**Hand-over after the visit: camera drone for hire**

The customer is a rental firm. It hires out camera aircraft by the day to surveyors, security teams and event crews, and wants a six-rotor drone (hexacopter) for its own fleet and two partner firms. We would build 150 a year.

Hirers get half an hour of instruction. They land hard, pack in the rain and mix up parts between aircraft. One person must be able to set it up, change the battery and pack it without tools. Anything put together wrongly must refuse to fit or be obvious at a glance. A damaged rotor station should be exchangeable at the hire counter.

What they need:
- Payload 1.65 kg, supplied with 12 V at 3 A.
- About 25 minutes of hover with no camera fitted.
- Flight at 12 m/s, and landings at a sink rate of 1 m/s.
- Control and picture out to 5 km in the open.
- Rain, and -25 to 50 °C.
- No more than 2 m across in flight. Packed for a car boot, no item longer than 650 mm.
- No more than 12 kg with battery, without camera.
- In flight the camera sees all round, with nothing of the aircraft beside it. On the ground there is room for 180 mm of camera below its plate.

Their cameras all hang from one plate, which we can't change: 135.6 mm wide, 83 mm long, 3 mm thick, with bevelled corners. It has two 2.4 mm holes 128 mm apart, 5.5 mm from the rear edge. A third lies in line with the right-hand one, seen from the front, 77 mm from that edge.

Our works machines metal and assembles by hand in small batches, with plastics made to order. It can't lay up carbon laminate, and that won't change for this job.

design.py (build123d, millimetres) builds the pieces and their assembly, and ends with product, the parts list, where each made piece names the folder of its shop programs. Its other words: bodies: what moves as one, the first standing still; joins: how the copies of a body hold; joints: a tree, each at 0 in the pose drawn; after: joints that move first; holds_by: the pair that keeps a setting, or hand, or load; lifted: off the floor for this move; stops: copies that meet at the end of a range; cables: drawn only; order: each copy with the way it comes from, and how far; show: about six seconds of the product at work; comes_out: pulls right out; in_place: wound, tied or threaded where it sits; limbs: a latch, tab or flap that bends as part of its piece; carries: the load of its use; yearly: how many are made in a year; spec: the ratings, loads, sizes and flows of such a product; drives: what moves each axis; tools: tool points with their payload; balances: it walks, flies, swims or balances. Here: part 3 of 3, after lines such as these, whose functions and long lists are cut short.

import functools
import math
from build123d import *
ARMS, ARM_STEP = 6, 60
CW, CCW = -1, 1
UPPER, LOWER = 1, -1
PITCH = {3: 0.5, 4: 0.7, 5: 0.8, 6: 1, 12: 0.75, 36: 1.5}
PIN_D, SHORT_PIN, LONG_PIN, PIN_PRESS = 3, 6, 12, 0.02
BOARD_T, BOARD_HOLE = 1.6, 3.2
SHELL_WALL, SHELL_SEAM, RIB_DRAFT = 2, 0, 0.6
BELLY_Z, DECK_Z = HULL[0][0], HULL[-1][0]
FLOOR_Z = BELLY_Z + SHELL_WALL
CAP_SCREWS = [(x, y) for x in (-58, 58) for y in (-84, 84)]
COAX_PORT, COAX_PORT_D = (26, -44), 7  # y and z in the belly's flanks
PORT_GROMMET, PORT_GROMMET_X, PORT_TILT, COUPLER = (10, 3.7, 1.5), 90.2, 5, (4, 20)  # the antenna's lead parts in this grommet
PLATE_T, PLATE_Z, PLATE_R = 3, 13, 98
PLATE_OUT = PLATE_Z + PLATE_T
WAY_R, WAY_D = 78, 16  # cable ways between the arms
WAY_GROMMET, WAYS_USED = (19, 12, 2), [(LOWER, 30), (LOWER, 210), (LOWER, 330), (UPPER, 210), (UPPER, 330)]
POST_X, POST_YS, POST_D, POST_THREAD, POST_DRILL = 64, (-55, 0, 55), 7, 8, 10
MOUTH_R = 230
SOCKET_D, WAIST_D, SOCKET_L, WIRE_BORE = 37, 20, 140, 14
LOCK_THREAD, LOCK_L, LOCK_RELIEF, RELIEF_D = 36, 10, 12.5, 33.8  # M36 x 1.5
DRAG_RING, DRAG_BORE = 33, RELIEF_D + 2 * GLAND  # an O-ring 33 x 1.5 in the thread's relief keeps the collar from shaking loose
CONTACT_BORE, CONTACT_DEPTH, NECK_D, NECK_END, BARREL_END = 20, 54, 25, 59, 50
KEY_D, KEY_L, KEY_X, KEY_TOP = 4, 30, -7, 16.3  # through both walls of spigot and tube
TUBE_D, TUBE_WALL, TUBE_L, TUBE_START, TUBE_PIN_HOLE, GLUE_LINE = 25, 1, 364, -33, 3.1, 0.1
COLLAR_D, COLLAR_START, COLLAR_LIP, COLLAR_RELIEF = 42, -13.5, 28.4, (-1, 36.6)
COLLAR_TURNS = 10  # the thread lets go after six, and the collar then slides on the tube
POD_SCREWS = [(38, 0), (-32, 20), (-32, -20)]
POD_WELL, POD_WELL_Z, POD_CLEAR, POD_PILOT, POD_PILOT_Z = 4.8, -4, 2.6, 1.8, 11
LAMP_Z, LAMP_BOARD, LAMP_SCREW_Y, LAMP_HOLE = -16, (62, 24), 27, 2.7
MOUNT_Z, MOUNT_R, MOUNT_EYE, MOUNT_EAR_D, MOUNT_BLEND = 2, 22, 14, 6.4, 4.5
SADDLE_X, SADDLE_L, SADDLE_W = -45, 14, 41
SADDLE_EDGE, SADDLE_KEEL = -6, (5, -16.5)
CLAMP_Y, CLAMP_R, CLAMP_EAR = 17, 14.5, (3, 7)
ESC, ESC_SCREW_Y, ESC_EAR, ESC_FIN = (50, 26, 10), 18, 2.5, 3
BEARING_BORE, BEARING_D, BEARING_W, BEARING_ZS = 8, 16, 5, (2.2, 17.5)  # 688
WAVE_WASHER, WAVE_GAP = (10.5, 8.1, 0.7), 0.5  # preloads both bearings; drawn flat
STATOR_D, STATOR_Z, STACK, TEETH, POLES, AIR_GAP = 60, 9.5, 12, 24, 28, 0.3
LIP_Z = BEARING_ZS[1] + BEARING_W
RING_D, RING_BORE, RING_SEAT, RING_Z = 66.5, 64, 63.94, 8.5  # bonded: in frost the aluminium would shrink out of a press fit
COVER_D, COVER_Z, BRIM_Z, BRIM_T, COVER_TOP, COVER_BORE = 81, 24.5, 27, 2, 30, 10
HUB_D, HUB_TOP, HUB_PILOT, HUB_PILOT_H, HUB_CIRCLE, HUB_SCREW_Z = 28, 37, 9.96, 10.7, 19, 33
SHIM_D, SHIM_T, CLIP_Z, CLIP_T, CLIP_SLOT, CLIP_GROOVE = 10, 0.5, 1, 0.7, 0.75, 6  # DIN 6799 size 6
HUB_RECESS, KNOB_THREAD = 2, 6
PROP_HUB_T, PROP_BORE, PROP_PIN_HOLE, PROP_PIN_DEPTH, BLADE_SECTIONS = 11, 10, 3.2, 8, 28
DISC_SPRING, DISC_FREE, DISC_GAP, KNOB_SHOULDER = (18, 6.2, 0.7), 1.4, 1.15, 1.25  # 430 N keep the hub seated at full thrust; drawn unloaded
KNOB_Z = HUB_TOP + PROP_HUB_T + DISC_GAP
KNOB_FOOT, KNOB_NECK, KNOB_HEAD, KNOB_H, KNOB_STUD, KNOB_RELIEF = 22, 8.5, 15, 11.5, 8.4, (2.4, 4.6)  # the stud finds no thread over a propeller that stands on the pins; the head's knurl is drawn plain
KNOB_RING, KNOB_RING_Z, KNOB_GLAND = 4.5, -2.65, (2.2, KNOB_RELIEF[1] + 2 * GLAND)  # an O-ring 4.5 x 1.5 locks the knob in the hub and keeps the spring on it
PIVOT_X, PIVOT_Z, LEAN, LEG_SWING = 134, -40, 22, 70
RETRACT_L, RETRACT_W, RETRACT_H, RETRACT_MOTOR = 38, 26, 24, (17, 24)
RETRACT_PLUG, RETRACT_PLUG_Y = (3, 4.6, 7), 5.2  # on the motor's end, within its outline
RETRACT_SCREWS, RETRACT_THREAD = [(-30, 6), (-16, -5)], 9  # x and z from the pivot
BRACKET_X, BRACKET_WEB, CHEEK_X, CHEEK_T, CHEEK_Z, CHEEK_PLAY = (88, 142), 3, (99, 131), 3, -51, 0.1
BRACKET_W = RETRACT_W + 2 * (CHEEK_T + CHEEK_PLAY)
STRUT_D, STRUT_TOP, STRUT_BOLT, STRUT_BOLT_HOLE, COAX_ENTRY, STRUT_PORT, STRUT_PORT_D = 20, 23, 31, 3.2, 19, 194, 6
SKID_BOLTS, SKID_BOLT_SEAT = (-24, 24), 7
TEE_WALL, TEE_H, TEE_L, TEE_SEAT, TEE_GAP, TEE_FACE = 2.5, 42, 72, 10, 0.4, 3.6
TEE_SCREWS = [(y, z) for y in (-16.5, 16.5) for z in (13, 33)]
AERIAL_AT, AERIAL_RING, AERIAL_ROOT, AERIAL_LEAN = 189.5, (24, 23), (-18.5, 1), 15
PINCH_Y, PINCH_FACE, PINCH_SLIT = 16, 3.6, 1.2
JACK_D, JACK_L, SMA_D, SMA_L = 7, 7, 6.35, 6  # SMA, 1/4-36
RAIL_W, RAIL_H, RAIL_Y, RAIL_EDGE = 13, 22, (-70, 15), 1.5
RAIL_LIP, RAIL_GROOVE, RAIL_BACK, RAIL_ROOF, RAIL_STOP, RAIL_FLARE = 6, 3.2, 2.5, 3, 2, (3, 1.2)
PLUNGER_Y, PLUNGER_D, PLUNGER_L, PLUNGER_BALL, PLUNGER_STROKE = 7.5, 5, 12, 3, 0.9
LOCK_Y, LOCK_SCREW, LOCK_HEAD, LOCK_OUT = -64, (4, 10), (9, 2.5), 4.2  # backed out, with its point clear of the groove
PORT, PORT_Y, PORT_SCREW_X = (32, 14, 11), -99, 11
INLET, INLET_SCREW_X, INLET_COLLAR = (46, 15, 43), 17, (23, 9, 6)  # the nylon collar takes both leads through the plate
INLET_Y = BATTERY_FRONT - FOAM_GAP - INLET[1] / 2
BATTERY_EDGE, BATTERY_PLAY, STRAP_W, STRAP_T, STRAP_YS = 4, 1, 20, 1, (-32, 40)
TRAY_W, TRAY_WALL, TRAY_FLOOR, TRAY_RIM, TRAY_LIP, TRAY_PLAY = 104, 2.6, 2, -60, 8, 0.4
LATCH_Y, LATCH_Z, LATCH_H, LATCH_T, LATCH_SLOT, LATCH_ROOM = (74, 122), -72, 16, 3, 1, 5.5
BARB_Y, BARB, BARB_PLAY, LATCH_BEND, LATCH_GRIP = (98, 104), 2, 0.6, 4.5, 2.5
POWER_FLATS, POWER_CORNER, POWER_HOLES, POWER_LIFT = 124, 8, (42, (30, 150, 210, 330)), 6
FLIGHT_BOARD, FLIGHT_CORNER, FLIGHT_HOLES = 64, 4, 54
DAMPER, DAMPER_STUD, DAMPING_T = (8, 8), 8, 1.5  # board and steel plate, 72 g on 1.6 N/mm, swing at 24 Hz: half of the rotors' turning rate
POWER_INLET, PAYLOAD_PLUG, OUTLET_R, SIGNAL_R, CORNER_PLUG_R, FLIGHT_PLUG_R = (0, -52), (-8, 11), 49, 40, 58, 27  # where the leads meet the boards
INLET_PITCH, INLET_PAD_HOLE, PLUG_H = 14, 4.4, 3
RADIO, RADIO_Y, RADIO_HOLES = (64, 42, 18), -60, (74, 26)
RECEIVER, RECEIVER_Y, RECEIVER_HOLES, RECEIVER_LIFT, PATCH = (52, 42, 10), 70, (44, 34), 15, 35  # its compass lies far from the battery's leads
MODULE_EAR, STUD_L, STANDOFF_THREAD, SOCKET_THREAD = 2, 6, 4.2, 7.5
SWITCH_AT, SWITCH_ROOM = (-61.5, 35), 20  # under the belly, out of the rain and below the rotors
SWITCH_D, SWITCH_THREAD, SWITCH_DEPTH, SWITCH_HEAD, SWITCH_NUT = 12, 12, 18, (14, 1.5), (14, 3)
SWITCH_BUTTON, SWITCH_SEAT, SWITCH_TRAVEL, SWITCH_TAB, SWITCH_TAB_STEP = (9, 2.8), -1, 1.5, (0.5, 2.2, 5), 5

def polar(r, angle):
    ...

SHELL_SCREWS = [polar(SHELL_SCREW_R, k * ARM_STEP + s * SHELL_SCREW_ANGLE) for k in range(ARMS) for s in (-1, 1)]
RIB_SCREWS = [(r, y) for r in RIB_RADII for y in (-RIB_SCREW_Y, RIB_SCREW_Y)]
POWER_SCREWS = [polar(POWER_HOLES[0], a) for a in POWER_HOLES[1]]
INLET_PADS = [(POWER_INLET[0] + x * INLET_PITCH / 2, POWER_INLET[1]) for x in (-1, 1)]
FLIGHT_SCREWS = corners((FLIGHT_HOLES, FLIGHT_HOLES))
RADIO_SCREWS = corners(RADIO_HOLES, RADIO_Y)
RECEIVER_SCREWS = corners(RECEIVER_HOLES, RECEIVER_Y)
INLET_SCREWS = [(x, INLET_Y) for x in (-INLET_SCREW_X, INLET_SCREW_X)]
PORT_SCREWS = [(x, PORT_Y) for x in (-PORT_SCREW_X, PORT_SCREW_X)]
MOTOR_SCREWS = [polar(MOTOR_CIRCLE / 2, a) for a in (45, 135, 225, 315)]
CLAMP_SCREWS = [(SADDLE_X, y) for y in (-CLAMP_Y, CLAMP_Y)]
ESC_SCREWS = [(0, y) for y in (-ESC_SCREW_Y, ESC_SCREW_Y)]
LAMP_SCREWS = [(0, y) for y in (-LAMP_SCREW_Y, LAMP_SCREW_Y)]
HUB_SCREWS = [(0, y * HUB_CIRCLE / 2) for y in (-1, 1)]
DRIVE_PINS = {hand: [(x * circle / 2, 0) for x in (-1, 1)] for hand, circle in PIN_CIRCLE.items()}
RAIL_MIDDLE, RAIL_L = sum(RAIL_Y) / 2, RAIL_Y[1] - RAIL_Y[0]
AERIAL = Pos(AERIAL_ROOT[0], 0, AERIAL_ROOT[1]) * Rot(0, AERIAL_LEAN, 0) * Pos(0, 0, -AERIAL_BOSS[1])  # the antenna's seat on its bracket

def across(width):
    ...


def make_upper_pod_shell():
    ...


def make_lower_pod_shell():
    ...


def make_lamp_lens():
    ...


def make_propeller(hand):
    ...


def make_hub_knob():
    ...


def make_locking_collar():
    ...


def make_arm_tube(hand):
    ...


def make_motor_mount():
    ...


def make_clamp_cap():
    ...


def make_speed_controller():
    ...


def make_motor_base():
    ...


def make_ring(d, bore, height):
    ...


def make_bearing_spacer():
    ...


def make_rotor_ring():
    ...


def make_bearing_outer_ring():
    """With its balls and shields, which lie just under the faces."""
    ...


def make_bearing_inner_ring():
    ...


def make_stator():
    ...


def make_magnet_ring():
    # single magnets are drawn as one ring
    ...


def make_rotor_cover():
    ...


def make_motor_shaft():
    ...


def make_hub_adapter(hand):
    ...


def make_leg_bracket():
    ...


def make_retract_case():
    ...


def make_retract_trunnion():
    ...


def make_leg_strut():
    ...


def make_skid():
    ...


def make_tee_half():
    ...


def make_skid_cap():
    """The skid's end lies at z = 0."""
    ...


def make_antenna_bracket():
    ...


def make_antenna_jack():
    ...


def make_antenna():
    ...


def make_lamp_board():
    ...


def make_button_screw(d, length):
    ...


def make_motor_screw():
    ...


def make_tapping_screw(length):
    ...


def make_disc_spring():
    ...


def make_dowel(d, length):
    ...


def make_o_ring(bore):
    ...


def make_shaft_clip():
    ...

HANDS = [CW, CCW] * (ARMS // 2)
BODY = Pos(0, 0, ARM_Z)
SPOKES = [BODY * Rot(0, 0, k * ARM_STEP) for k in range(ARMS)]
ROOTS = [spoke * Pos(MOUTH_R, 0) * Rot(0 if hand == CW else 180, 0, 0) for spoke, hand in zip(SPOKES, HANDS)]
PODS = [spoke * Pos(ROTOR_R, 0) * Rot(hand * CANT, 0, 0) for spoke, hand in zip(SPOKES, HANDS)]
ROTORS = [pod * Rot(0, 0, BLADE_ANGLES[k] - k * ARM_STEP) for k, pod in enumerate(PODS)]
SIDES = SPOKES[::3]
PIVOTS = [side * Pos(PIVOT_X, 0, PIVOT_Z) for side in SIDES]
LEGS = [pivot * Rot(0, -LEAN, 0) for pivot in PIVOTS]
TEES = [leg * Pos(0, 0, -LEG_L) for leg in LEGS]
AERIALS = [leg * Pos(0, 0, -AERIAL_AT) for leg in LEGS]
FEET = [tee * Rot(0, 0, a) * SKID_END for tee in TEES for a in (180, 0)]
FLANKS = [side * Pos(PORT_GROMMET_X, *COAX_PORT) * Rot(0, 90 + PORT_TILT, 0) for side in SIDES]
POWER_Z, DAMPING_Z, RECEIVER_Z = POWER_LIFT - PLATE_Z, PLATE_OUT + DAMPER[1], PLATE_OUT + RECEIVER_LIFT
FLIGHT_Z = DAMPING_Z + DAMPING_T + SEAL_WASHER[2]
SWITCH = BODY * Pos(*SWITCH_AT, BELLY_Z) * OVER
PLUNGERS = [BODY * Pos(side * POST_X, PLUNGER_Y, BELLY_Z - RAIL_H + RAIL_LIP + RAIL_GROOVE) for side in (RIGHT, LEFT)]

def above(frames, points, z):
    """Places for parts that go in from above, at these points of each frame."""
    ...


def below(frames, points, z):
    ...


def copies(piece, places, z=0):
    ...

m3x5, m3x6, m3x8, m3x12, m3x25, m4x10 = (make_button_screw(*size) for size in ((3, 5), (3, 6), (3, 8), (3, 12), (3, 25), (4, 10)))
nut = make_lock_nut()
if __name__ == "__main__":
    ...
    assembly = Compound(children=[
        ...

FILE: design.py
        *copies(make_o_ring(DRAG_RING), [root * Rot(0, 90, 0) for root in ROOTS], -(LOCK_L + LOCK_RELIEF) / 2),  # Collar O-ring
        *copies(make_dowel(KEY_D, KEY_L), above(ROOTS, [(KEY_X, 0)], KEY_TOP - KEY_L)),  # Key pin
        *copies(make_locking_collar(), ROOTS),  # Locking collar
        *copies(make_arm_tube(CW), above(ROOTS[::2], [(TUBE_START, 0)], 0)),  # Arm tube CW
        *copies(make_arm_tube(CCW), above(ROOTS[1::2], [(TUBE_START, 0)], 0)),  # Arm tube CCW
        *copies(make_motor_mount(), PODS),  # Motor mount
        *copies(make_dowel(PIN_D, SHORT_PIN), above(PODS, [(SADDLE_X, 0)], SADDLE_KEEL[1])),  # Mount pin
        *copies(make_clamp_cap(), above(PODS, [(SADDLE_X, 0)], 0)),  # Clamp cap
        *copies(m3x12, above(PODS, CLAMP_SCREWS, CLAMP_EAR[1])),  # Clamp screw
        *copies(make_motor_base(), PODS),  # Motor base
        *copies(make_motor_screw(), below(PODS, MOTOR_SCREWS, -MOUNT_Z)),  # Motor screw
        *copies(make_stator(), PODS, STATOR_Z),  # Motor stator
        *copies(make_bearing_outer_ring(), [pod * Pos(0, 0, z) for pod in PODS for z in BEARING_ZS]),  # Bearing outer ring
        *copies(make_bearing_inner_ring(), [pod * Pos(0, 0, z) for pod in PODS for z in BEARING_ZS]),  # Bearing inner ring
        *copies(make_bearing_spacer(), PODS, BEARING_ZS[0] + BEARING_W),  # Bearing spacer
        *copies(make_motor_shaft(), ROTORS),  # Motor shaft
        *copies(make_ring(*WAVE_WASHER), ROTORS, LIP_Z),  # Wave washer
        *copies(make_ring(SHIM_D, BEARING_BORE + 0.1, SHIM_T), ROTORS, BEARING_ZS[0] - SHIM_T),  # Shaft shim
        *copies(make_shaft_clip(), PODS, CLIP_Z),  # Shaft clip
        *copies(make_rotor_cover(), ROTORS),  # Rotor cover
        *copies(make_rotor_ring(), ROTORS, RING_Z),  # Rotor ring
        *copies(make_magnet_ring(), ROTORS, STATOR_Z),  # Rotor magnets
        *copies(make_hub_adapter(CW), ROTORS[::2]),  # Hub adapter CW
        *copies(make_hub_adapter(CCW), ROTORS[1::2]),  # Hub adapter CCW
        *copies(m3x8, above(ROTORS, HUB_SCREWS, HUB_SCREW_Z)),  # Hub screw
        *copies(make_dowel(PIN_D, LONG_PIN), [rotor * Pos(*pin) for rotor, hand in zip(ROTORS, HANDS) for pin in DRIVE_PINS[hand]], COVER_TOP),  # Drive pin
        *copies(make_propeller(CW), ROTORS[::2], HUB_TOP + PROP_HUB_T / 2),  # Propeller CW
        *copies(make_propeller(CCW), ROTORS[1::2], HUB_TOP + PROP_HUB_T / 2),  # Propeller CCW
        *copies(make_disc_spring(), ROTORS, HUB_TOP + PROP_HUB_T),  # Disc spring
        *copies(make_hub_knob(), ROTORS, KNOB_Z),  # Hub knob
        *copies(make_o_ring(KNOB_RING), ROTORS, KNOB_Z + KNOB_RING_Z),  # Knob O-ring
        *copies(make_speed_controller(), PODS, -MOUNT_Z),  # Speed controller
        *copies(m3x6, below(PODS, ESC_SCREWS, -MOUNT_Z - ESC_EAR)),  # Controller screw
        *copies(make_upper_pod_shell(), PODS),  # Upper pod shell
        *copies(make_lower_pod_shell(), PODS),  # Lower pod shell
        *copies(make_tapping_screw(13), below(PODS, POD_SCREWS, POD_WELL_Z)),  # Pod screw
        *copies(make_lamp_lens(), PODS),  # Lamp lens
        *copies(make_lamp_board(), below(PODS, [(0, 0)], LAMP_Z + BOARD_T)),  # Lamp board
        *copies(make_tapping_screw(6.5), above(PODS, LAMP_SCREWS, LAMP_Z + BOARD_T)),  # Lamp screw
        *copies(make_leg_bracket(), SIDES),  # Leg bracket
        *copies(make_button_screw(4, 12), below(SIDES, RIB_SCREWS, -PLATE_OUT - BRACKET_WEB)),  # Leg bracket screw
        *copies(make_retract_case(), PIVOTS),  # Retract case
        *copies(make_retract_trunnion(), LEGS),  # Retract trunnion
        *copies(m4x10, [pivot * Pos(x, s * BRACKET_W / 2, z) * Rot(-90 * s, 0, 0) for pivot in PIVOTS for s in (-1, 1) for x, z in RETRACT_SCREWS]),  # Retract screw
        *copies(make_leg_strut(), LEGS),  # Leg strut
        *copies(m3x25, [leg * Pos(0, -STRUT_D / 2, -STRUT_BOLT) * Rot(90, 0, 0) for leg in LEGS]),  # Strut bolt
        *copies(nut, [leg * Pos(0, STRUT_D / 2, -STRUT_BOLT) * Rot(-90, 0, 0) for leg in LEGS]),  # Strut nut
        *copies(make_skid(), TEES),  # Skid
        *copies(make_tee_half(), [tee * Rot(0, 0, a) for tee in TEES for a in (0, 180)]),  # Tee half
        *copies(m3x12, [tee * Pos(TEE_FACE, y, z) * Rot(0, 90, 0) for tee in TEES for y, z in TEE_SCREWS]),  # Tee screw
        *copies(nut, [tee * Pos(-TEE_FACE, y, z) * Rot(0, -90, 0) for tee in TEES for y, z in TEE_SCREWS]),  # Tee nut
        *copies(m3x25, [tee * Pos(STRUT_D / 2, y) * Rot(0, 90, 0) for tee in TEES for y in SKID_BOLTS]),  # Skid bolt
        *copies(nut, [tee * Pos(-STRUT_D / 2, y) * Rot(0, -90, 0) for tee in TEES for y in SKID_BOLTS]),  # Skid nut
        *copies(make_skid_cap(), FEET),  # Skid cap
        *copies(make_antenna_bracket(), AERIALS),  # Antenna bracket
        *copies(m3x12, [ring * Pos(PINCH_FACE, PINCH_Y, -AERIAL_RING[1] / 2) * Rot(0, 90, 0) for ring in AERIALS]),  # Pinch screw
        *copies(nut, [ring * Pos(-PINCH_FACE, PINCH_Y, -AERIAL_RING[1] / 2) * Rot(0, -90, 0) for ring in AERIALS]),  # Pinch nut
        *copies(make_antenna_jack(), [ring * AERIAL for ring in AERIALS]),  # Antenna jack
        *copies(make_antenna(), [ring * AERIAL for ring in AERIALS]),  # Antenna
    ])


def named(piece, k=0, each=1):
    """The copies of a piece that belong to arm or leg k."""
    return [f"{piece}-{k * each + n + 1}" for n in range(each)]


def one(piece, k=0):
    """The only such copy; tubes, hubs and propellers are counted by hand."""
    if piece in ("Arm tube", "Hub adapter", "Propeller"):
        return f"{piece} {'CW' if HANDS[k] == CW else 'CCW'}-{k // 2 + 1}"
    return f"{piece}-{k + 1}"


def at(frame, *point):
    return [round(v, 3) for v in (frame * Pos(*point)).position]


def way(frame, *direction):
    return [round(v, 6) for v in ((frame * Pos(*direction)).position - frame.position).normalized()]


def put(names, frame=None, direction=None, travel=40):
    step = {"put": [names] if isinstance(names, str) else names}
    return step | {"from": way(frame, *direction), "travel": travel} if direction else step


def thread(d, start, end, male=False, pitch=None):
    return {"male": male, "d": d, "pitch": pitch or PITCH[d], "from": list(start), "to": list(end)}


def tapped(d, points, z0, z1):
    return [thread(d, (x, y, z0), (x, y, z1)) for x, y in points]


def cable(d, colour, *stretches):
    """Each stretch is a body, its frame, and the points and directions in that frame."""
    return {"d": d, "finish": f"{colour} rubber", "through": [[body, at(frame, *p), way(frame, *v)] for body, frame, *points in stretches for p, v in points]}


UP, DOWN, OUT, IN, AFT, FORE = (0, 0, 1), (0, 0, -1), (1, 0, 0), (-1, 0, 0), (0, 1, 0), (0, -1, 0)
MIDDLE = [(0, 0)]


def arm_joins(k):
    pairs = [("Arm receptacle", "Arm socket", "glue"), ("Arm plug", "Arm spigot", "glue"), ("Arm tube", "Arm spigot", "glue"), ("Key pin", "Arm spigot", "press"),
             ("Mount pin", "Motor mount", "press"), ("Clamp cap", "Arm tube", "clamp"), ("Motor stator", "Motor base", "glue"), ("Motor shaft", "Rotor cover", "press"),
             ("Rotor ring", "Rotor cover", "glue"), ("Rotor magnets", "Rotor ring", "glue"), ("Lamp lens", "Lower pod shell", "glue"), ("Receptacle pin", "Arm socket", "press")]
    return [*[[one(a, k), one(b, k), how] for a, b, how in pairs],
            *[[ring, one("Motor base", k), "glue"] for ring in named("Bearing outer ring", k, 2)],
            *[[pin, one("Hub adapter", k), "press"] for pin in named("Drive pin", k, 2)]]


def leg_joins(k):
    return [*[[half, one("Leg strut", k), "clamp"] for half in named("Tee half", k, 2)],
            *[[cap, one("Skid", k), "press"] for cap in named("Skid cap", k, 2)],
            [one("Antenna bracket", k), one("Leg strut", k), "clamp"], [one("Antenna jack", k), one("Antenna bracket", k), "glue"],
            [one("Antenna coupler", k), one("Shell grommet", k), "press"]]


def arm_steps(k):
    pod, root, n = PODS[k], ROOTS[k], k + 1
    low, high = ([*rings] for rings in zip(named("Bearing outer ring", k, 2), named("Bearing inner ring", k, 2)))
    return [
        {"group": f"bell {n}", "steps": [
            put(one("Rotor cover", k)), put(one("Motor shaft", k), pod, UP), put(one("Rotor ring", k), pod, DOWN), put(one("Rotor magnets", k), pod, DOWN),
            put(one("Hub adapter", k), pod, UP), put(named("Hub screw", k, 2), pod, UP), put(named("Drive pin", k, 2), pod, UP)]},
        {"group": f"motor {n}", "steps": [
            put(one("Motor base", k)), put(high, pod, DOWN), put(one("Bearing spacer", k), pod, DOWN), put(low, pod, DOWN), put(one("Motor stator", k), pod, UP),
            put(one("Wave washer", k), pod, UP), put(f"@bell {n}", pod, UP), put(one("Shaft shim", k), pod, DOWN), put(one("Shaft clip", k), pod, IN, 50)]},
        {"group": f"lamp {n}", "steps": [
            put(one("Lower pod shell", k)), put(one("Lamp lens", k), pod, UP), put(one("Lamp board", k), pod, UP), put(named("Lamp screw", k, 2), pod, UP)]},
        {"group": f"arm {n}", "steps": [
            put(one("Arm tube", k)), put(one("Arm spigot", k), root, IN, 50), put(one("Key pin", k), root, UP), put(one("Arm plug", k), root, IN),
            put(one("O-ring", k), root, IN), put(one("Locking collar", k), root, OUT, TUBE_L), put(one("Motor mount", k), pod, DOWN), put(one("Mount pin", k), pod, DOWN),
            put(one("Clamp cap", k), pod, UP), put(named("Clamp screw", k, 2), pod, UP), put(one("Upper pod shell", k), pod, UP), put(f"@motor {n}", pod, UP),
            put(named("Motor screw", k, 4), pod, DOWN), put(one("Speed controller", k), pod, DOWN), put(named("Controller screw", k, 2), pod, DOWN),
            put(f"@lamp {n}", pod, DOWN), put(named("Pod screw", k, 3), pod, DOWN)]},
        {"group": f"knob {n}", "steps": [put(one("Hub knob", k)), put(one("Disc spring", k), pod, DOWN), put(one("Knob O-ring", k), pod, DOWN)]},
        put(f"@arm {n}", root, OUT, 60), put(one("Propeller", k), pod, UP), put(f"@knob {n}", pod, UP)]


def leg_steps(k):
    leg, seat, n = LEGS[k], AERIALS[k] * AERIAL, k + 1
    halves, caps, screws = named("Tee half", k, 2), named("Skid cap", k, 2), named("Retract screw", k, 4)
    return [
        {"group": f"leg {n}", "steps": [
            put(one("Leg strut", k)), put(one("Antenna bracket", k), leg, DOWN, 120), put(one("Pinch screw", k), leg, OUT), put(one("Pinch nut", k), leg, IN),
            put(one("Antenna jack", k), seat, DOWN), put([one("Retract case", k), one("Retract trunnion", k)], leg, UP, 50),
            put(one("Strut bolt", k), leg, FORE), put(one("Strut nut", k), leg, AFT),
            put(halves[0], leg, OUT), put(one("Skid", k), leg, IN), put(halves[1], leg, IN), put(named("Tee screw", k, 4), leg, OUT), put(named("Tee nut", k, 4), leg, IN),
            put(named("Skid bolt", k, 2), leg, OUT), put(named("Skid nut", k, 2), leg, IN),
            *[put(cap, foot, UP) for cap, foot in zip(caps, FEET[2 * k:])], put(one("Antenna", k), seat, DOWN)]},
        put(f"@leg {n}", SIDES[k], OUT, 80), put(screws[:2], SIDES[k], FORE, 20), put(screws[2:], SIDES[k], AFT, 20), put(one("Antenna coupler", k), FLANKS[k], UP, 20)]


def frame_steps():
    """Frame, power board and belly, with their leads."""
    frame, post, socket, grommets = (named(piece, 0, count) for piece, count in (("Frame screw", 40), ("Post screw", 8), ("Socket screw", 4), ("Plate grommet", 5)))
    return [
        put("Lower plate-1"), put(grommets[:3], BODY, UP),
        *[{"group": f"socket {k + 1}", "steps": [
            put(one("Arm socket", k)), put(one("Receptacle pin", k), root, UP),
            put([one(piece, k) for piece in ("Arm receptacle", "Cuff O-ring")], root, OUT, 60), put(one("Collar O-ring", k), root, OUT)]} for k, root in enumerate(ROOTS)],
        *[put(f"@socket {k + 1}", BODY, UP) for k in range(ARMS)],
        put(frame[24:], BODY, DOWN), put(named("Leg bracket", 0, 2), BODY, DOWN), put(named("Leg bracket screw", 0, 8), BODY, DOWN, 50),
        put(named("Belly post", 0, 6), BODY, DOWN), put(post[:6], BODY, UP), put(named("Short standoff", 0, 4), BODY, UP),
        put(["Battery socket-1", "Contact carrier-1"], BODY, FORE), put("Power board-1", BODY, UP),
        put(socket[:2], BODY, UP), put(named("Board screw", 0, 4), BODY, UP), put("Inlet gasket-1", BODY, AFT),
        put("Upper plate-1", BODY, UP), put(frame[:24], BODY, UP), put(grommets[3:], BODY, UP),
        {"group": "belly", "steps": [put("Lower shell-1"), put("Payload socket-1", BODY, DOWN), put(socket[2:], BODY, UP, 110),
                                     put(["Power switch-1", "Switch button-1"], BODY, DOWN), put("Switch nut-1", BODY, UP, 110),
                                     *[put(one("Shell grommet", k), flank, UP) for k, flank in enumerate(FLANKS)]]},
        put("@belly", BODY, DOWN, 110), put(post[6:], BODY, DOWN),
        *[{"group": f"rail {k + 1}", "steps": [put(rail), put([one("Plunger body", k), one("Plunger ball", k)], BODY, UP)]} for k, rail in enumerate(RAILS)],
        put("@rail 1", BODY, DOWN), put("@rail 2", BODY, DOWN), put(named("Payload bracket screw", 0, 4), BODY, DOWN), put("Payload lock screw-1", BODY, DOWN)]


def deck_steps():
    """What covers the upper plate's windows comes only when belly and legs are plugged in."""
    count = len(SHELL_SCREWS)
    screws, inserts = (named(piece, 0, count + len(CAP_SCREWS)) for piece in ("Shell screw", "Insert"))
    return [
        put(named("Damper", 0, 4) + named("Long standoff", 0, 4), BODY, UP), put("Damping plate-1", BODY, UP), put(named("Board washer", 0, 4), BODY, UP),
        put(["Flight board-1", "Satellite receiver-1", "Radio-1"], BODY, UP), put(named("Board screw", 0, 12)[4:], BODY, UP), put(named("Board nut", 0, 4), BODY, UP),
        {"group": "hood", "steps": [put("Upper shell-1"), put(inserts[:count], BODY, DOWN), put(inserts[count:], BODY, UP)]},
        put("@hood", BODY, UP, 50), put(screws[:count], BODY, DOWN), put("Cap gasket-1", BODY, UP), put("Top cap-1", BODY, UP),
        put(named("Sealing washer", 0, 4), BODY, UP), put(screws[count:], BODY, UP)]


def arm_cables(k):
    """Every plug has the same poles beside its key, so the leads twist half a turn where the key lies underneath."""
    spoke, pod = SPOKES[k], PODS[k]
    halfway, keyed = (spoke * Rot(0 if HANDS[k] == CW else angle, 0, 0) for angle in (90, 180))
    entry, receptacle, plug, case = MOUTH_R - SOCKET_L, MOUTH_R - CONTACT_DEPTH, MOUTH_R + TUBE_START, -ESC[0] / 2
    in_socket, in_tube = (entry + receptacle) / 2, plug + TUBE_L / 2
    top, lamp_z, case_z = POWER_Z + BOARD_T, LAMP_Z - 2.5, -MOUNT_Z - ESC[2] / 2

    def through_socket(inner, outer, *start):
        return ("frame", spoke, *start, ((entry, *inner), OUT)), ("frame", halfway, ((in_socket, *inner), OUT)), ("frame", keyed, ((receptacle, *outer), OUT))

    def through_tube(contact, *end):
        y, z = contact
        beside_key = (MOUTH_R + KEY_X, math.copysign(max(abs(y), KEY_D / 2 + 1.2), y), z)
        return ("frame", keyed, ((plug, y, z), OUT), (beside_key, OUT)), ("frame", halfway, ((in_tube, y, z), OUT)), ("frame", pod, *[(point, OUT) for point in end])

    leads = [cable(2.6, "white", *through_socket((0, 4), (0, -4.5), ((SIGNAL_R, 0, top + PLUG_H), UP), ((OUTLET_R + 7, 0, PLATE_Z - 3), OUT))),
             cable(1.8, "white", *through_tube((3, -4.5), (-70, 0, -4.5), (case, 0, -4.5)))]
    for power, lamp, s in (("red", "yellow", -1), ("black", "black", 1)):
        leads += [cable(3.4, power, *through_socket((3 * s, -2), (4 * s, 2), ((OUTLET_R + PLUG_H, 2.5 * s, top + 2.5), OUT))),
                  cable(3.4, power, *through_tube((4 * s, 2), (-70, 5 * s, case_z), (case, 5 * s, case_z))),
                  cable(1.2, lamp, *through_tube((1.5 * s - 3, -4.5), (-70, s, -8.5), (-42, s, -8.5), (case, s, -13.2), (1 - LAMP_BOARD[1] / 2, s, lamp_z)))]
    for x, y in ((10, 23.6), (14, 22.4), (17.5, 21)):
        leads.append(cable(2, "blue", ("frame", pod, ((x, ESC[1] / 2, case_z), AFT), ((x, y, case_z + y - ESC[1] / 2), UP), ((x, y, STATOR_Z - 2), UP))))
    return leads


def leg_cables(k):
    """Both leads part at the flank, and have slack enough to be drawn out of their ports for it."""
    s, side, leg = 2 * k - 1, SIDES[k], f"leg {k + 1}"  # s turns the nose of the aircraft into this side's frame
    x, y = polar(WAY_R, ARM_STEP / 2)
    plug_x, port_y, port_z = PIVOT_X - RETRACT_L - RETRACT_MOTOR[1] - RETRACT_PLUG[0], *COAX_PORT
    supply = cable(2.4, "grey", ("frame", side, ((*polar(CORNER_PLUG_R, ARM_STEP / 2), POWER_Z + BOARD_T + PLUG_H), UP),
                                 ((*polar(WAY_R - 8, ARM_STEP / 2), PLATE_Z - 4), (*polar(1, ARM_STEP / 2), 0)),
                                 ((*polar(WAY_R + 3, ARM_STEP / 2), -PLATE_OUT), DOWN), ((x, y + 8, PIVOT_Z - 4), DOWN), ((x - 6, y - 5, PIVOT_Z - 16), FORE),
                                 ((plug_x - 11, RETRACT_PLUG_Y + 11, PIVOT_Z - 2), (0, -1, 0.4)), ((plug_x, RETRACT_PLUG_Y, PIVOT_Z), OUT)))
    inner = cable(1.8, "brown",
                  ("frame", side, ((RADIO[0] / 2, -s * (RADIO_Y + 6), PLATE_OUT + 8), OUT),
                   ((x - 2.5, s * (y + 2), PLATE_Z), DOWN), ((x - 2.5, s * (y + 2), -PLATE_OUT), DOWN),
                   *([((x + 5, -20, -26), AFT), ((x + 5, 8, -26), AFT)] if s < 0 else []), ((x, port_y + 2 * s, port_z + 9), (0, -0.3 * s, -1))),
                  ("frame", FLANKS[k], ((0, 0, -COUPLER[1] / 2), UP)))
    outer = cable(1.8, "brown", ("frame", FLANKS[k], ((0, 0, COUPLER[1] / 2), UP)), ("frame", side, ((124, port_y + 8, port_z - 5), OUT)),
                  (leg, LEGS[k], ((0, STRUT_D / 2 + 2, -COAX_ENTRY), FORE), ((0, 7, -COAX_ENTRY), FORE),
                   ((3.5, -3, -STRUT_BOLT), DOWN), ((3, 0, 16 - STRUT_PORT), DOWN),
                   ((-STRUT_D / 2, 0, -STRUT_PORT), (-1, 0, -0.3))),
                  (leg, AERIALS[k] * AERIAL, ((0, 0, JACK_L), DOWN)))
    return [supply, inner, outer]


def body_cables():
    power, flight, radio, roof = POWER_Z + BOARD_T, FLIGHT_Z + BOARD_T + 1.8, RADIO_Y + RADIO[1] / 2, PLATE_Z - 4
    edge, corner, inward = FLIGHT_BOARD / 2 - 1, -ARM_STEP / 2, (*polar(-1, -ARM_STEP / 2), 0)

    def run(d, colour, *points):
        return cable(d, colour, ("frame", BODY, *points))

    return [
        *[run(5.5, colour, ((x, INLET_Y, INLET_COLLAR[2] - PLATE_OUT), (0, 0.3, 1)), ((x, (INLET_Y + y) / 2, roof - 2), AFT), ((x, y, power), (0, 0.7, -1)))
          for colour, (x, y) in zip(("red", "black"), INLET_PADS)],
        *[run(1.4, "blue", ((SWITCH_AT[0] + v, SWITCH_AT[1], BELLY_Z + SWITCH_DEPTH + SWITCH_TAB[2]), UP), ((v - 73, 15, -59), (-0.3, -1, 0)), ((v - 74, -55, -56), FORE),
              ((-50, v - 96, -52), (1, -0.7, 0)), ((-INLET[0] / 2, INLET_Y + v, -52), OUT)) for v in across(SWITCH_TAB_STEP)],
        run(3.5, "grey", ((0, PORT_Y, BELLY_Z), UP), ((0, PORT_Y, FLOOR_Z + 4), UP),
            ((28, -101, -56), UP), ((28, -101, -PLATE_OUT), UP), ((17, -86, 1), (-0.3, 1, 0.2)),
            ((13, -50, 5), AFT), ((-2, -6, roof), (-0.4, 1, 0)), ((*PAYLOAD_PLUG, power + PLUG_H), (0, 0.3, -1))),
        run(3, "white", ((edge, 0, flight), OUT), ((WAY_R - 16, -24, flight + 1), (0.45, -1, 0)), ((*polar(WAY_R + 2, corner), PLATE_Z), DOWN),
            ((*polar(CORNER_PLUG_R + 4, corner), power + 1.8), inward)),
        run(2.6, "white", ((PATCH / 2, RECEIVER_Y, RECEIVER_Z + 6), OUT), ((PATCH / 2 + 13, RECEIVER_Y - 12, RECEIVER_Z + 6), FORE),
            ((14, edge + 14, RECEIVER_Z + 4), IN), ((0, edge, flight), FORE)),
        run(2, "white", ((0, radio - RADIO[1], PLATE_OUT + 8), FORE), ((0, radio - RADIO[1] - 7, PLATE_OUT + 15), UP), ((0, radio - RADIO[1], PLATE_OUT + 22), AFT),
            ((0, radio - 6, PLATE_OUT + 20), (0, 1, -0.2)), ((0, -edge, flight), AFT)),
        run(2.4, "grey", ((8, radio, PLATE_OUT + 4), AFT), ((6, CORNER_PLUG_R - 20, PLATE_OUT + 4), AFT), ((0, CORNER_PLUG_R, power + PLUG_H), DOWN))]


ALLOY, HARD_ALLOY, NYLON = "aluminium 6061-T6", "aluminium 7075-T6", "PA6-GF30"
WHITE, BLACK, SILVER, CARBON = "white paint", "black anodised", "aluminium", "#2b2d30 paint"
MADE = {
    "Lower shell": ("ASA", "white plastic"), "Upper shell": ("ASA", "white plastic"), "Top cap": ("ASA", "white plastic"),
    "Battery tray": ("PA12", WHITE), "Cap gasket": ("foam", "black rubber"), "Inlet gasket": ("foam", "black rubber"), "Battery pad": ("foam", "black rubber"),
    "Lower plate": (HARD_ALLOY, CARBON), "Upper plate": (HARD_ALLOY, CARBON),
    "Arm tube CW": (HARD_ALLOY, CARBON), "Arm tube CCW": (HARD_ALLOY, CARBON), "Leg strut": (HARD_ALLOY, CARBON), "Skid": (HARD_ALLOY, CARBON),
    "Propeller CW": (NYLON, "#2b2d30 plastic"), "Propeller CCW": (NYLON, "#2b2d30 plastic"),
    "Belly post": (ALLOY, SILVER), "Payload bracket right": (ALLOY, BLACK), "Payload bracket left": (ALLOY, BLACK), "Leg bracket": (HARD_ALLOY, BLACK),
    "Arm socket": (ALLOY, SILVER), "Arm spigot": (ALLOY, SILVER), "Locking collar": (ALLOY, SILVER), "Motor mount": (HARD_ALLOY, SILVER), "Clamp cap": (ALLOY, SILVER),
    "Motor base": (ALLOY, BLACK), "Bearing spacer": (ALLOY, SILVER), "Rotor cover": (HARD_ALLOY, SILVER), "Hub knob": (ALLOY, SILVER),
    "Hub adapter CW": (ALLOY, SILVER), "Hub adapter CCW": (ALLOY, SILVER), "Damping plate": ("stainless steel 304", "stainless steel"),
    "Motor shaft": ("stainless steel 420", "stainless steel"), "Rotor ring": ("mild steel S235", "nickel"),
    "Upper pod shell": (NYLON, "white plastic"), "Lower pod shell": (NYLON, "white plastic"), "Lamp lens": ("PC", "clear"),
    "Tee half": (NYLON, "black plastic"), "Antenna bracket": ("PA12", "black plastic"), "Skid cap": ("rubber EPDM", "black rubber"),
    "Power board": ("FR4", "green paint"), "Flight board": ("FR4", "green paint"), "Lamp board": ("FR4", WHITE)}  # solder mask under clear varnish
SCREWS = {  # stainless, with a dry locking patch on the thread
    "ISO7380 M3x5": ["Board screw"], "ISO7380 M3x6": ["Controller screw"], "ISO7380 M3x8": ["Post screw", "Shell screw", "Socket screw", "Hub screw"],
    "ISO7380 M3x12": ["Payload bracket screw", "Clamp screw", "Tee screw", "Pinch screw"], "ISO7380 M3x25": ["Strut bolt", "Skid bolt"],
    "ISO7380 M4x10": ["Frame screw", "Retract screw"], "ISO7380 M4x12": ["Leg bracket screw"], "ISO10642 M3x8": ["Motor screw"]}
STANDARD = {
    "TAPPING 2.2x13": ["Pod screw"], "TAPPING 2.2x6.5": ["Lamp screw"], "ISO10511 M3": ["Strut nut", "Skid nut", "Tee nut", "Pinch nut", "Board nut"], "INSERT M3x4": ["Insert"],
    "ISO2338 4x30": ["Key pin"], "ISO2338 3x6": ["Mount pin", "Receptacle pin"], "ISO2338 3x12": ["Drive pin"], "DIN6799 6": ["Shaft clip"],
    "NYLON M3": ["Sealing washer", "Board washer"], "BEARING 688": ["Bearing outer ring", "Bearing inner ring"],
    "ORING 25x1.5": ["O-ring"], "ORING 33x1.5": ["Collar O-ring"], "ORING 35x1.5": ["Cuff O-ring"], "ORING 4.5x1.5": ["Knob O-ring"]}
MOTOR_KIT = "frameless brushless outrunner motor 6012, 24 slots, 28 poles, 220 KV, 22.2 V"
RETRACT = "electric retract actuator 12 V, 3 N m, steel down lock 84 N m, gear motor with self-locking lead screw, position potentiometer, limit switches and socket"
INLET_UNIT = "keyed anti-spark blade connector 150 A with two pilot contacts, for blind mating, floating 1.5 mm"
PUSH_BUTTON = "panel push button 12 mm, latching, flush, 2 A"
PLUNGER = "ball plunger M5 x 12, slot, stainless steel, 6 to 12 N, nylon patch"
UNITS = {  # name as sold, material, finish, grams
    "Battery": ("lithium polymer battery pack 6S, 22.2 V, 22 Ah, with protection board, fuse, thermistor, MOSFET switch on two pilot contacts, and keyed plug",
                "lithium polymer", "dark blue plastic", 2450),
    "Battery socket": (INLET_UNIT, "nylon and brass", "yellow plastic", 24), "Contact carrier": (INLET_UNIT, "nylon and brass", "yellow plastic", 20),
    "Battery strap": ("hook-and-loop strap 20 x 400, with ring", "fabric", "black rubber", 7),
    "Power switch": (PUSH_BUTTON, "stainless steel 304", "stainless steel", 5), "Switch button": (PUSH_BUTTON, "stainless steel 304", "stainless steel", 0.8),
    "Switch nut": (PUSH_BUTTON, "nickel brass", "nickel", 1.1),
    "Plunger body": (PLUNGER, "stainless steel", "stainless steel", 1.4), "Plunger ball": (PLUNGER, "hardened stainless steel", "stainless steel", 0.11),
    "Payload socket": ("sealed payload connector 10 pin, 5 A", "nylon and brass", "black plastic", 10),
    "Arm receptacle": ("round connector socket 2 + 4 pin, 40 A, with keyway, contacts floating 0.3 mm", "nylon and brass", "yellow plastic", 6),
    "Arm plug": ("round connector plug 2 + 4 pin, 40 A, with key", "nylon and brass", "yellow plastic", 6),
    "Speed controller": ("brushless speed controller 6S 22.2 V 40 A, sensorless, with current limit, potted in a finned case", "aluminium", BLACK, 40),
    "Motor stator": (MOTOR_KIT, "copper on silicon steel", "copper", 140),
    "Rotor magnets": (MOTOR_KIT, "neodymium", "nickel", 26),
    "Retract case": (RETRACT, "aluminium", BLACK, 78), "Retract trunnion": (RETRACT, "aluminium", BLACK, 30),
    "Radio": ("control and video radio module 2.4 GHz, 12 V 6 W", "aluminium", BLACK, 85),
    "Satellite receiver": ("GNSS receiver module with patch antenna and compass, 5 V 0.4 W", "ceramic and FR4", "beige plastic", 36),
    "Antenna": ("rod antenna 2.4 GHz, SMA", "TPE over brass", "black plastic", 10),
    "Antenna jack": ("SMA cable jack 50 ohm", "brass", "gold", 3),
    "Antenna coupler": ("MMCX in-line plug and jack 50 ohm", "brass", "gold", 1.5),
    "Short standoff": ("board pillar M3, 6 high, with stud, thread lock", "brass", "nickel", 1.4),
    "Long standoff": ("board pillar M3, 15 high, with stud, thread lock", "brass", "nickel", 3.4),
    "Damper": ("silicone gel mount 8 x 8, 0.4 N/mm, two studs M3 x 8, thread lock", "silicone", "black rubber", 1.7),
    "Plate grommet": ("grommet for a 16 hole in a 3 panel, bore 12", "rubber EPDM", "black rubber", 1.2),
    "Shell grommet": ("grommet for a 7 hole in a 2 panel, bore 3.7", "rubber EPDM", "black rubber", 0.3),
    "Payload lock screw": ("knurled thumb screw M4 x 10, cone point, head 9 x 2.5, self-locking nylon patch", "stainless steel", "stainless steel", 2),
    "Disc spring": ("disc spring 18 x 6.2 x 0.7, 1.4 high, 430 N at 1.15", "stainless spring steel 301", "stainless steel", 1.2),
    "Wave washer": ("wave washer 8.1 x 10.5 x 0.15, 0.8 high, 13 N at 0.5", "stainless spring steel 301", "stainless steel", 0.05),
    "Shaft shim": ("shim ring 8 x 10 x 0.5", "stainless steel", "stainless steel", 0.15)}
STUD = thread(3, (0, 0, 0), (0, 0, -STUD_L), True)

THREADS = {
    "Lower plate": tapped(3, POWER_SCREWS, 0, PLATE_T), "Upper plate": tapped(3, FLIGHT_SCREWS + RADIO_SCREWS + RECEIVER_SCREWS, 0, PLATE_T),
    "Arm socket": [thread(LOCK_THREAD, (0, 0, 0), (-LOCK_L, 0, 0), True)],
    "Locking collar": [thread(LOCK_THREAD, (-LOCK_L, 0, 0), (COLLAR_RELIEF[0], 0, 0))],
    **dict.fromkeys(("Hub adapter CW", "Hub adapter CCW"), tapped(KNOB_THREAD, MIDDLE, HUB_TOP + HUB_PILOT_H - KNOB_GLAND[0], COVER_TOP + HUB_RECESS)),
    "Hub knob": [thread(KNOB_THREAD, (0, 0, -KNOB_SHOULDER - KNOB_RELIEF[0]), (0, 0, -KNOB_STUD), True)],
    "Battery socket": tapped(3, [(x, 0) for x, _ in INLET_SCREWS], 0, -SOCKET_THREAD), "Payload socket": tapped(3, [(x, 0) for x, _ in PORT_SCREWS], 0, -SOCKET_THREAD),
    "Retract case": [thread(4, (x, s * RETRACT_W / 2, z), (x, s * (RETRACT_W / 2 - RETRACT_THREAD), z)) for s in (-1, 1) for x, z in RETRACT_SCREWS],
    "Antenna": [thread(SMA_D, (0, 0, 0), (0, 0, -SMA_L - 1), pitch=25.4 / 36)], "Antenna jack": [thread(SMA_D, (0, 0, 0), (0, 0, -SMA_L), True, 25.4 / 36)],
    "Payload lock screw": [thread(LOCK_SCREW[0], (0, 0, 0), (0, 0, -LOCK_SCREW[1]), True)], "Plunger body": [thread(PLUNGER_D, (0, 0, PLUNGER_L), (0, 0, 0), True)],
    "Power switch": [thread(SWITCH_D, (0, 0, 0), (0, 0, -SWITCH_THREAD), True)], "Switch nut": tapped(SWITCH_D, MIDDLE, -SHELL_WALL, -SHELL_WALL - SWITCH_NUT[1]),
    **{piece: [STUD, *tapped(3, MIDDLE, top, top - STANDOFF_THREAD)]
       for piece, top in (("Short standoff", POWER_LIFT), ("Long standoff", RECEIVER_LIFT))},
    "Damper": [thread(3, (0, 0, 0), (0, 0, -DAMPER_STUD), True), thread(3, (0, 0, DAMPER[1]), (0, 0, DAMPER[1] + DAMPER_STUD), True)]}
PIECES = {**{piece: {"folder": piece.lower().replace(" ", "_"), "material": material, "finish": finish} for piece, (material, finish) in MADE.items()},
          **{piece: {"bought": f"{size} A2, nylon patch", "material": "stainless steel", "finish": "stainless steel"}
             for size, pieces in SCREWS.items() for piece in pieces},
          **{piece: {"bought": size} for size, pieces in STANDARD.items() for piece in pieces},
          **{piece: dict(zip(("bought", "material", "finish", "grams"), facts)) for piece, facts in UNITS.items()}}
PIECES["Disc spring"]["flexible"] = PIECES["Wave washer"]["flexible"] = True
ROTOR_PIECES = {"Rotor cover": 1, "Rotor ring": 1, "Rotor magnets": 1, "Motor shaft": 1, "Bearing inner ring": 2, "Shaft shim": 1, "Shaft clip": 1,
                "Wave washer": 1, "Hub screw": 2, "Drive pin": 2, "Disc spring": 1, "Hub knob": 1, "Knob O-ring": 1}
LEG_PIECES = {"Retract trunnion": 1, "Leg strut": 1, "Strut bolt": 1, "Strut nut": 1, "Skid": 1, "Tee half": 2, "Tee screw": 4, "Tee nut": 4, "Skid cap": 2,
              "Skid bolt": 2, "Skid nut": 2, "Antenna bracket": 1, "Pinch screw": 1, "Pinch nut": 1, "Antenna jack": 1, "Antenna": 1}
LATCHES = {"right latch": 1, "left latch": -1}
RAILS, STRAPS = ["Payload bracket right-1", "Payload bracket left-1"], named("Battery strap", 0, len(STRAP_YS))


def spin(turns, legs=0):
    return {**{f"rotor {k + 1}": 360 * turns * hand for k, hand in enumerate(HANDS)}, "leg 1": legs, "leg 2": legs}


product = {
    "name": "Hexacopter camera drone",
    "yearly": 150,
    "pieces": {piece: facts | ({"threads": THREADS[piece]} if piece in THREADS else {}) for piece, facts in PIECES.items()},
    "bodies": {
        "frame": ["Lower plate-1"],
        **{f"rotor {k + 1}": [one("Propeller", k), one("Hub adapter", k), *[copy for piece, each in ROTOR_PIECES.items() for copy in named(piece, k, each)]] for k in range(ARMS)},
        **{f"collar {k + 1}": named("Locking collar", k) for k in range(ARMS)},
        **{f"leg {k + 1}": [copy for piece, each in LEG_PIECES.items() for copy in named(piece, k, each)] for k in range(2)},
        **{f"detent {k + 1}": named("Plunger ball", k) for k in range(2)},
        "button": ["Switch button-1"],
        "drawer": ["Battery tray-1", "Battery-1", "Battery pad-1", *STRAPS]},
    "joins": [
        *[join for k in range(ARMS) for join in arm_joins(k)], *leg_joins(0), *leg_joins(1),
        *[[insert, "Upper shell-1", "press"] for insert in named("Insert", 0, len(SHELL_SCREWS + CAP_SCREWS))],  # knurled and set with heat
        *[[one("Plate grommet", k), "Upper plate-1" if side == UPPER else "Lower plate-1", "snap"] for k, (side, _) in enumerate(WAYS_USED)],
        *[[grommet, "Lower shell-1", "snap"] for grommet in named("Shell grommet", 0, 2)],
        *[[strap, held, "tie"] for strap in STRAPS for held in ("Battery-1", "Battery tray-1")],
        ["Cap gasket-1", "Upper shell-1", "glue"], ["Inlet gasket-1", "Battery socket-1", "glue"], ["Battery pad-1", "Battery tray-1", "glue"]],  # self-adhesive foam
    "joints": [
        *[{"name": f"rotor {k + 1}", "type": "hinge", "on": "frame", "moves": f"rotor {k + 1}",
           "at": at(pod, 0, 0, STATOR_Z), "axis": way(pod, *UP)} for k, pod in enumerate(PODS)],
        *[{"name": f"leg {k + 1}", "type": "hinge", "on": "frame", "moves": f"leg {k + 1}",
           "at": at(pivot, 0, 0, 0), "axis": way(pivot, *FORE), "range": [0, LEG_SWING], "lifted": True}
          for k, pivot in enumerate(PIVOTS)],
        *[{"name": f"arm lock {k + 1}", "type": "screw", "on": "frame", "moves": f"collar {k + 1}",
           "at": at(root, 0, 0, 0), "axis": way(root, *OUT), "pitch": PITCH[LOCK_THREAD],
           "range": [0, 360 * COLLAR_TURNS], "comes_out": True, "holds_by": [one("Locking collar", k), one("Collar O-ring", k)]} for k, root in enumerate(ROOTS)],
        *[{"name": f"payload detent {k + 1}", "type": "slide", "on": "frame", "moves": f"detent {k + 1}",
           "at": at(plunger, 0, 0, 0), "axis": list(UP), "range": [0, PLUNGER_STROKE]} for k, plunger in enumerate(PLUNGERS)],
        {"name": "power button", "type": "slide", "on": "frame", "moves": "button", "at": at(SWITCH, 0, 0, 0), "axis": list(UP), "range": [0, SWITCH_TRAVEL]},
        {"name": "battery drawer", "type": "slide", "on": "frame", "moves": "drawer",
         "at": at(BODY, 0, 0, TRAY_RIM), "axis": list(AFT), "range": [0, 230], "comes_out": True,
         "after": {latch: LATCH_BEND for latch in LATCHES}, "holds_by": ["Battery tray-1", "Lower shell-1"]}],
    "stops": [{"joint": "battery drawer", "at": 0, "between": ["Battery tray-1", "Lower shell-1"]}],
    "limbs": [{"name": latch, "of": "Battery tray-1", "at": [s * (TRAY_W - LATCH_T) / 2, LATCH_Y[0], LATCH_Z], "axis": [0, 0, s], "range": [0, LATCH_BEND],
               "box": [[s * TRAY_W / 2 - LATCH_T - 0.5, LATCH_Y[0], LATCH_Z - (LATCH_H + LATCH_SLOT) / 2],
                       [s * TRAY_W / 2 + LATCH_T + 0.5, LATCH_Y[1] + 1, LATCH_Z + (LATCH_H + LATCH_SLOT) / 2]]}
              for latch, s in LATCHES.items()],
    "drives": [
        # Each rotor lifts 18 N at 2,900 rpm and 0.5 N m, which is hover with full payload, and 35 N at 4,000 rpm and 0.9 N m
        *[{"joint": f"rotor {k + 1}", "by": [one("Motor stator", k), one("Rotor magnets", k)], "rated": 0.6, "peak": 0.9, "speed": 24000} for k in range(ARMS)],
        # The legs move only in flight. With feet that slide, each down lock carries 6 N m at rest and 56 N m in a landing at 1 m/s, which uses up the skid's bow
        *[{"joint": f"leg {k + 1}", "by": [one("Retract case", k), one("Retract trunnion", k)], "rated": 3, "peak": 4, "speed": 24} for k in range(2)]],
    "tools": [{"on": RAILS[0], "at": at(BODY, POST_X, RAIL_MIDDLE, BELLY_Z - RAIL_H + RAIL_LIP), "payload_kg": 1.65}],
    "balances": True,
    # Rails
    #   22.2 V: battery, through its fuse and MOSFET switch, the blade socket and two 8 AWG leads to the power board; 43 A in hover, 54 A with full payload, 144 A at most.
    #   12 V, 3 A: fused converter on the power board, for the payload socket (grey lead at the nose, with its data lines).
    #   12 V, 3 A: second fused converter, for two retract units (0.6 A each) and six lamps (0.04 A each), each behind a resettable fuse of its own.
    #   12 V, 1 A: third converter, for the radio alone (0.5 A, grey lead under the flight board).
    #   5 V, 1 A, twice: two separate converters, joined by diodes on the flight board (white lead through the upper plate, with the signals).
    #   3.3 V, 0.3 A: regulator on the flight board, for processor, two inertial sensors and barometer.
    # Loads
    #   Rotors 1 to 6: a 40 A controller in each pod, on two 14 AWG leads and a white signal pair through the arm's plug; three blue phase leads.
    #     Full throttle is 4,150 rpm and 22 A at 22.2 V; on a fresh pack each controller limits its current to 24 A.
    #   Lamps: a yellow and a black lead through the same plug, sealed with silicone at the varnished lamp board. They flash before the rotors start, and for a low battery.
    #   Retract units: driver and limit switches inside, one grey lead each for supply and pulse.
    #   Receiver with compass, and radio: slack white leads to the flight board, which corrects the compass by the measured battery current.
    #   Antennas: brown coaxial leads from the radio, coupled in each flank and looped at each leg's pivot.
    #   Power button: two blue leads to the socket's pilot contacts. The pack's outlet is dead until the drawer is home and the button is latched; releasing it cuts every drive.
    #   Stopping in flight: the controllers stop on the hand set's guarded command or when their pulses fail.
    # Each arm's two power leads are twisted from the board on, one turn in 40, for the compass's sake; they are drawn straight
    # Leads with several cores (the grey ones, and the white ones, which in each socket also carry the lamp's pair) are drawn as one, without their plugs
    "cables": [*body_cables(), *[lead for k in range(ARMS) for lead in arm_cables(k)], *leg_cables(0), *leg_cables(1)],
    "order": [*frame_steps(), *leg_steps(0), *leg_steps(1), *deck_steps(), *[step for k in range(ARMS) for step in arm_steps(k)],
              {"group": "pack", "steps": [put("Battery tray-1"), put("Battery pad-1", BODY, UP), put("Battery-1", BODY, UP, 70), {"put": STRAPS, "in_place": "tied"}]},
              put("@pack", BODY, AFT, 240)],
    "show": [{"move": spin(1), "seconds": 0.5, "steady": True}, {"move": spin(7, LEG_SWING), "seconds": 3, "steady": True},
             {"move": spin(8, LEG_SWING), "seconds": 0.5, "steady": True}, {"move": spin(14), "seconds": 3, "steady": True}],
    "carries": [{"on": RAILS, "newtons": 16.2}],
    "spec": {"grams": 8500,
             "volts": 22.2, "watts": 900, "run_hours": 0.42, "rpm": 4000, "use": "vehicle, outdoor", "celsius": [-25, 50]},  # power and time in hover, without a camera
}
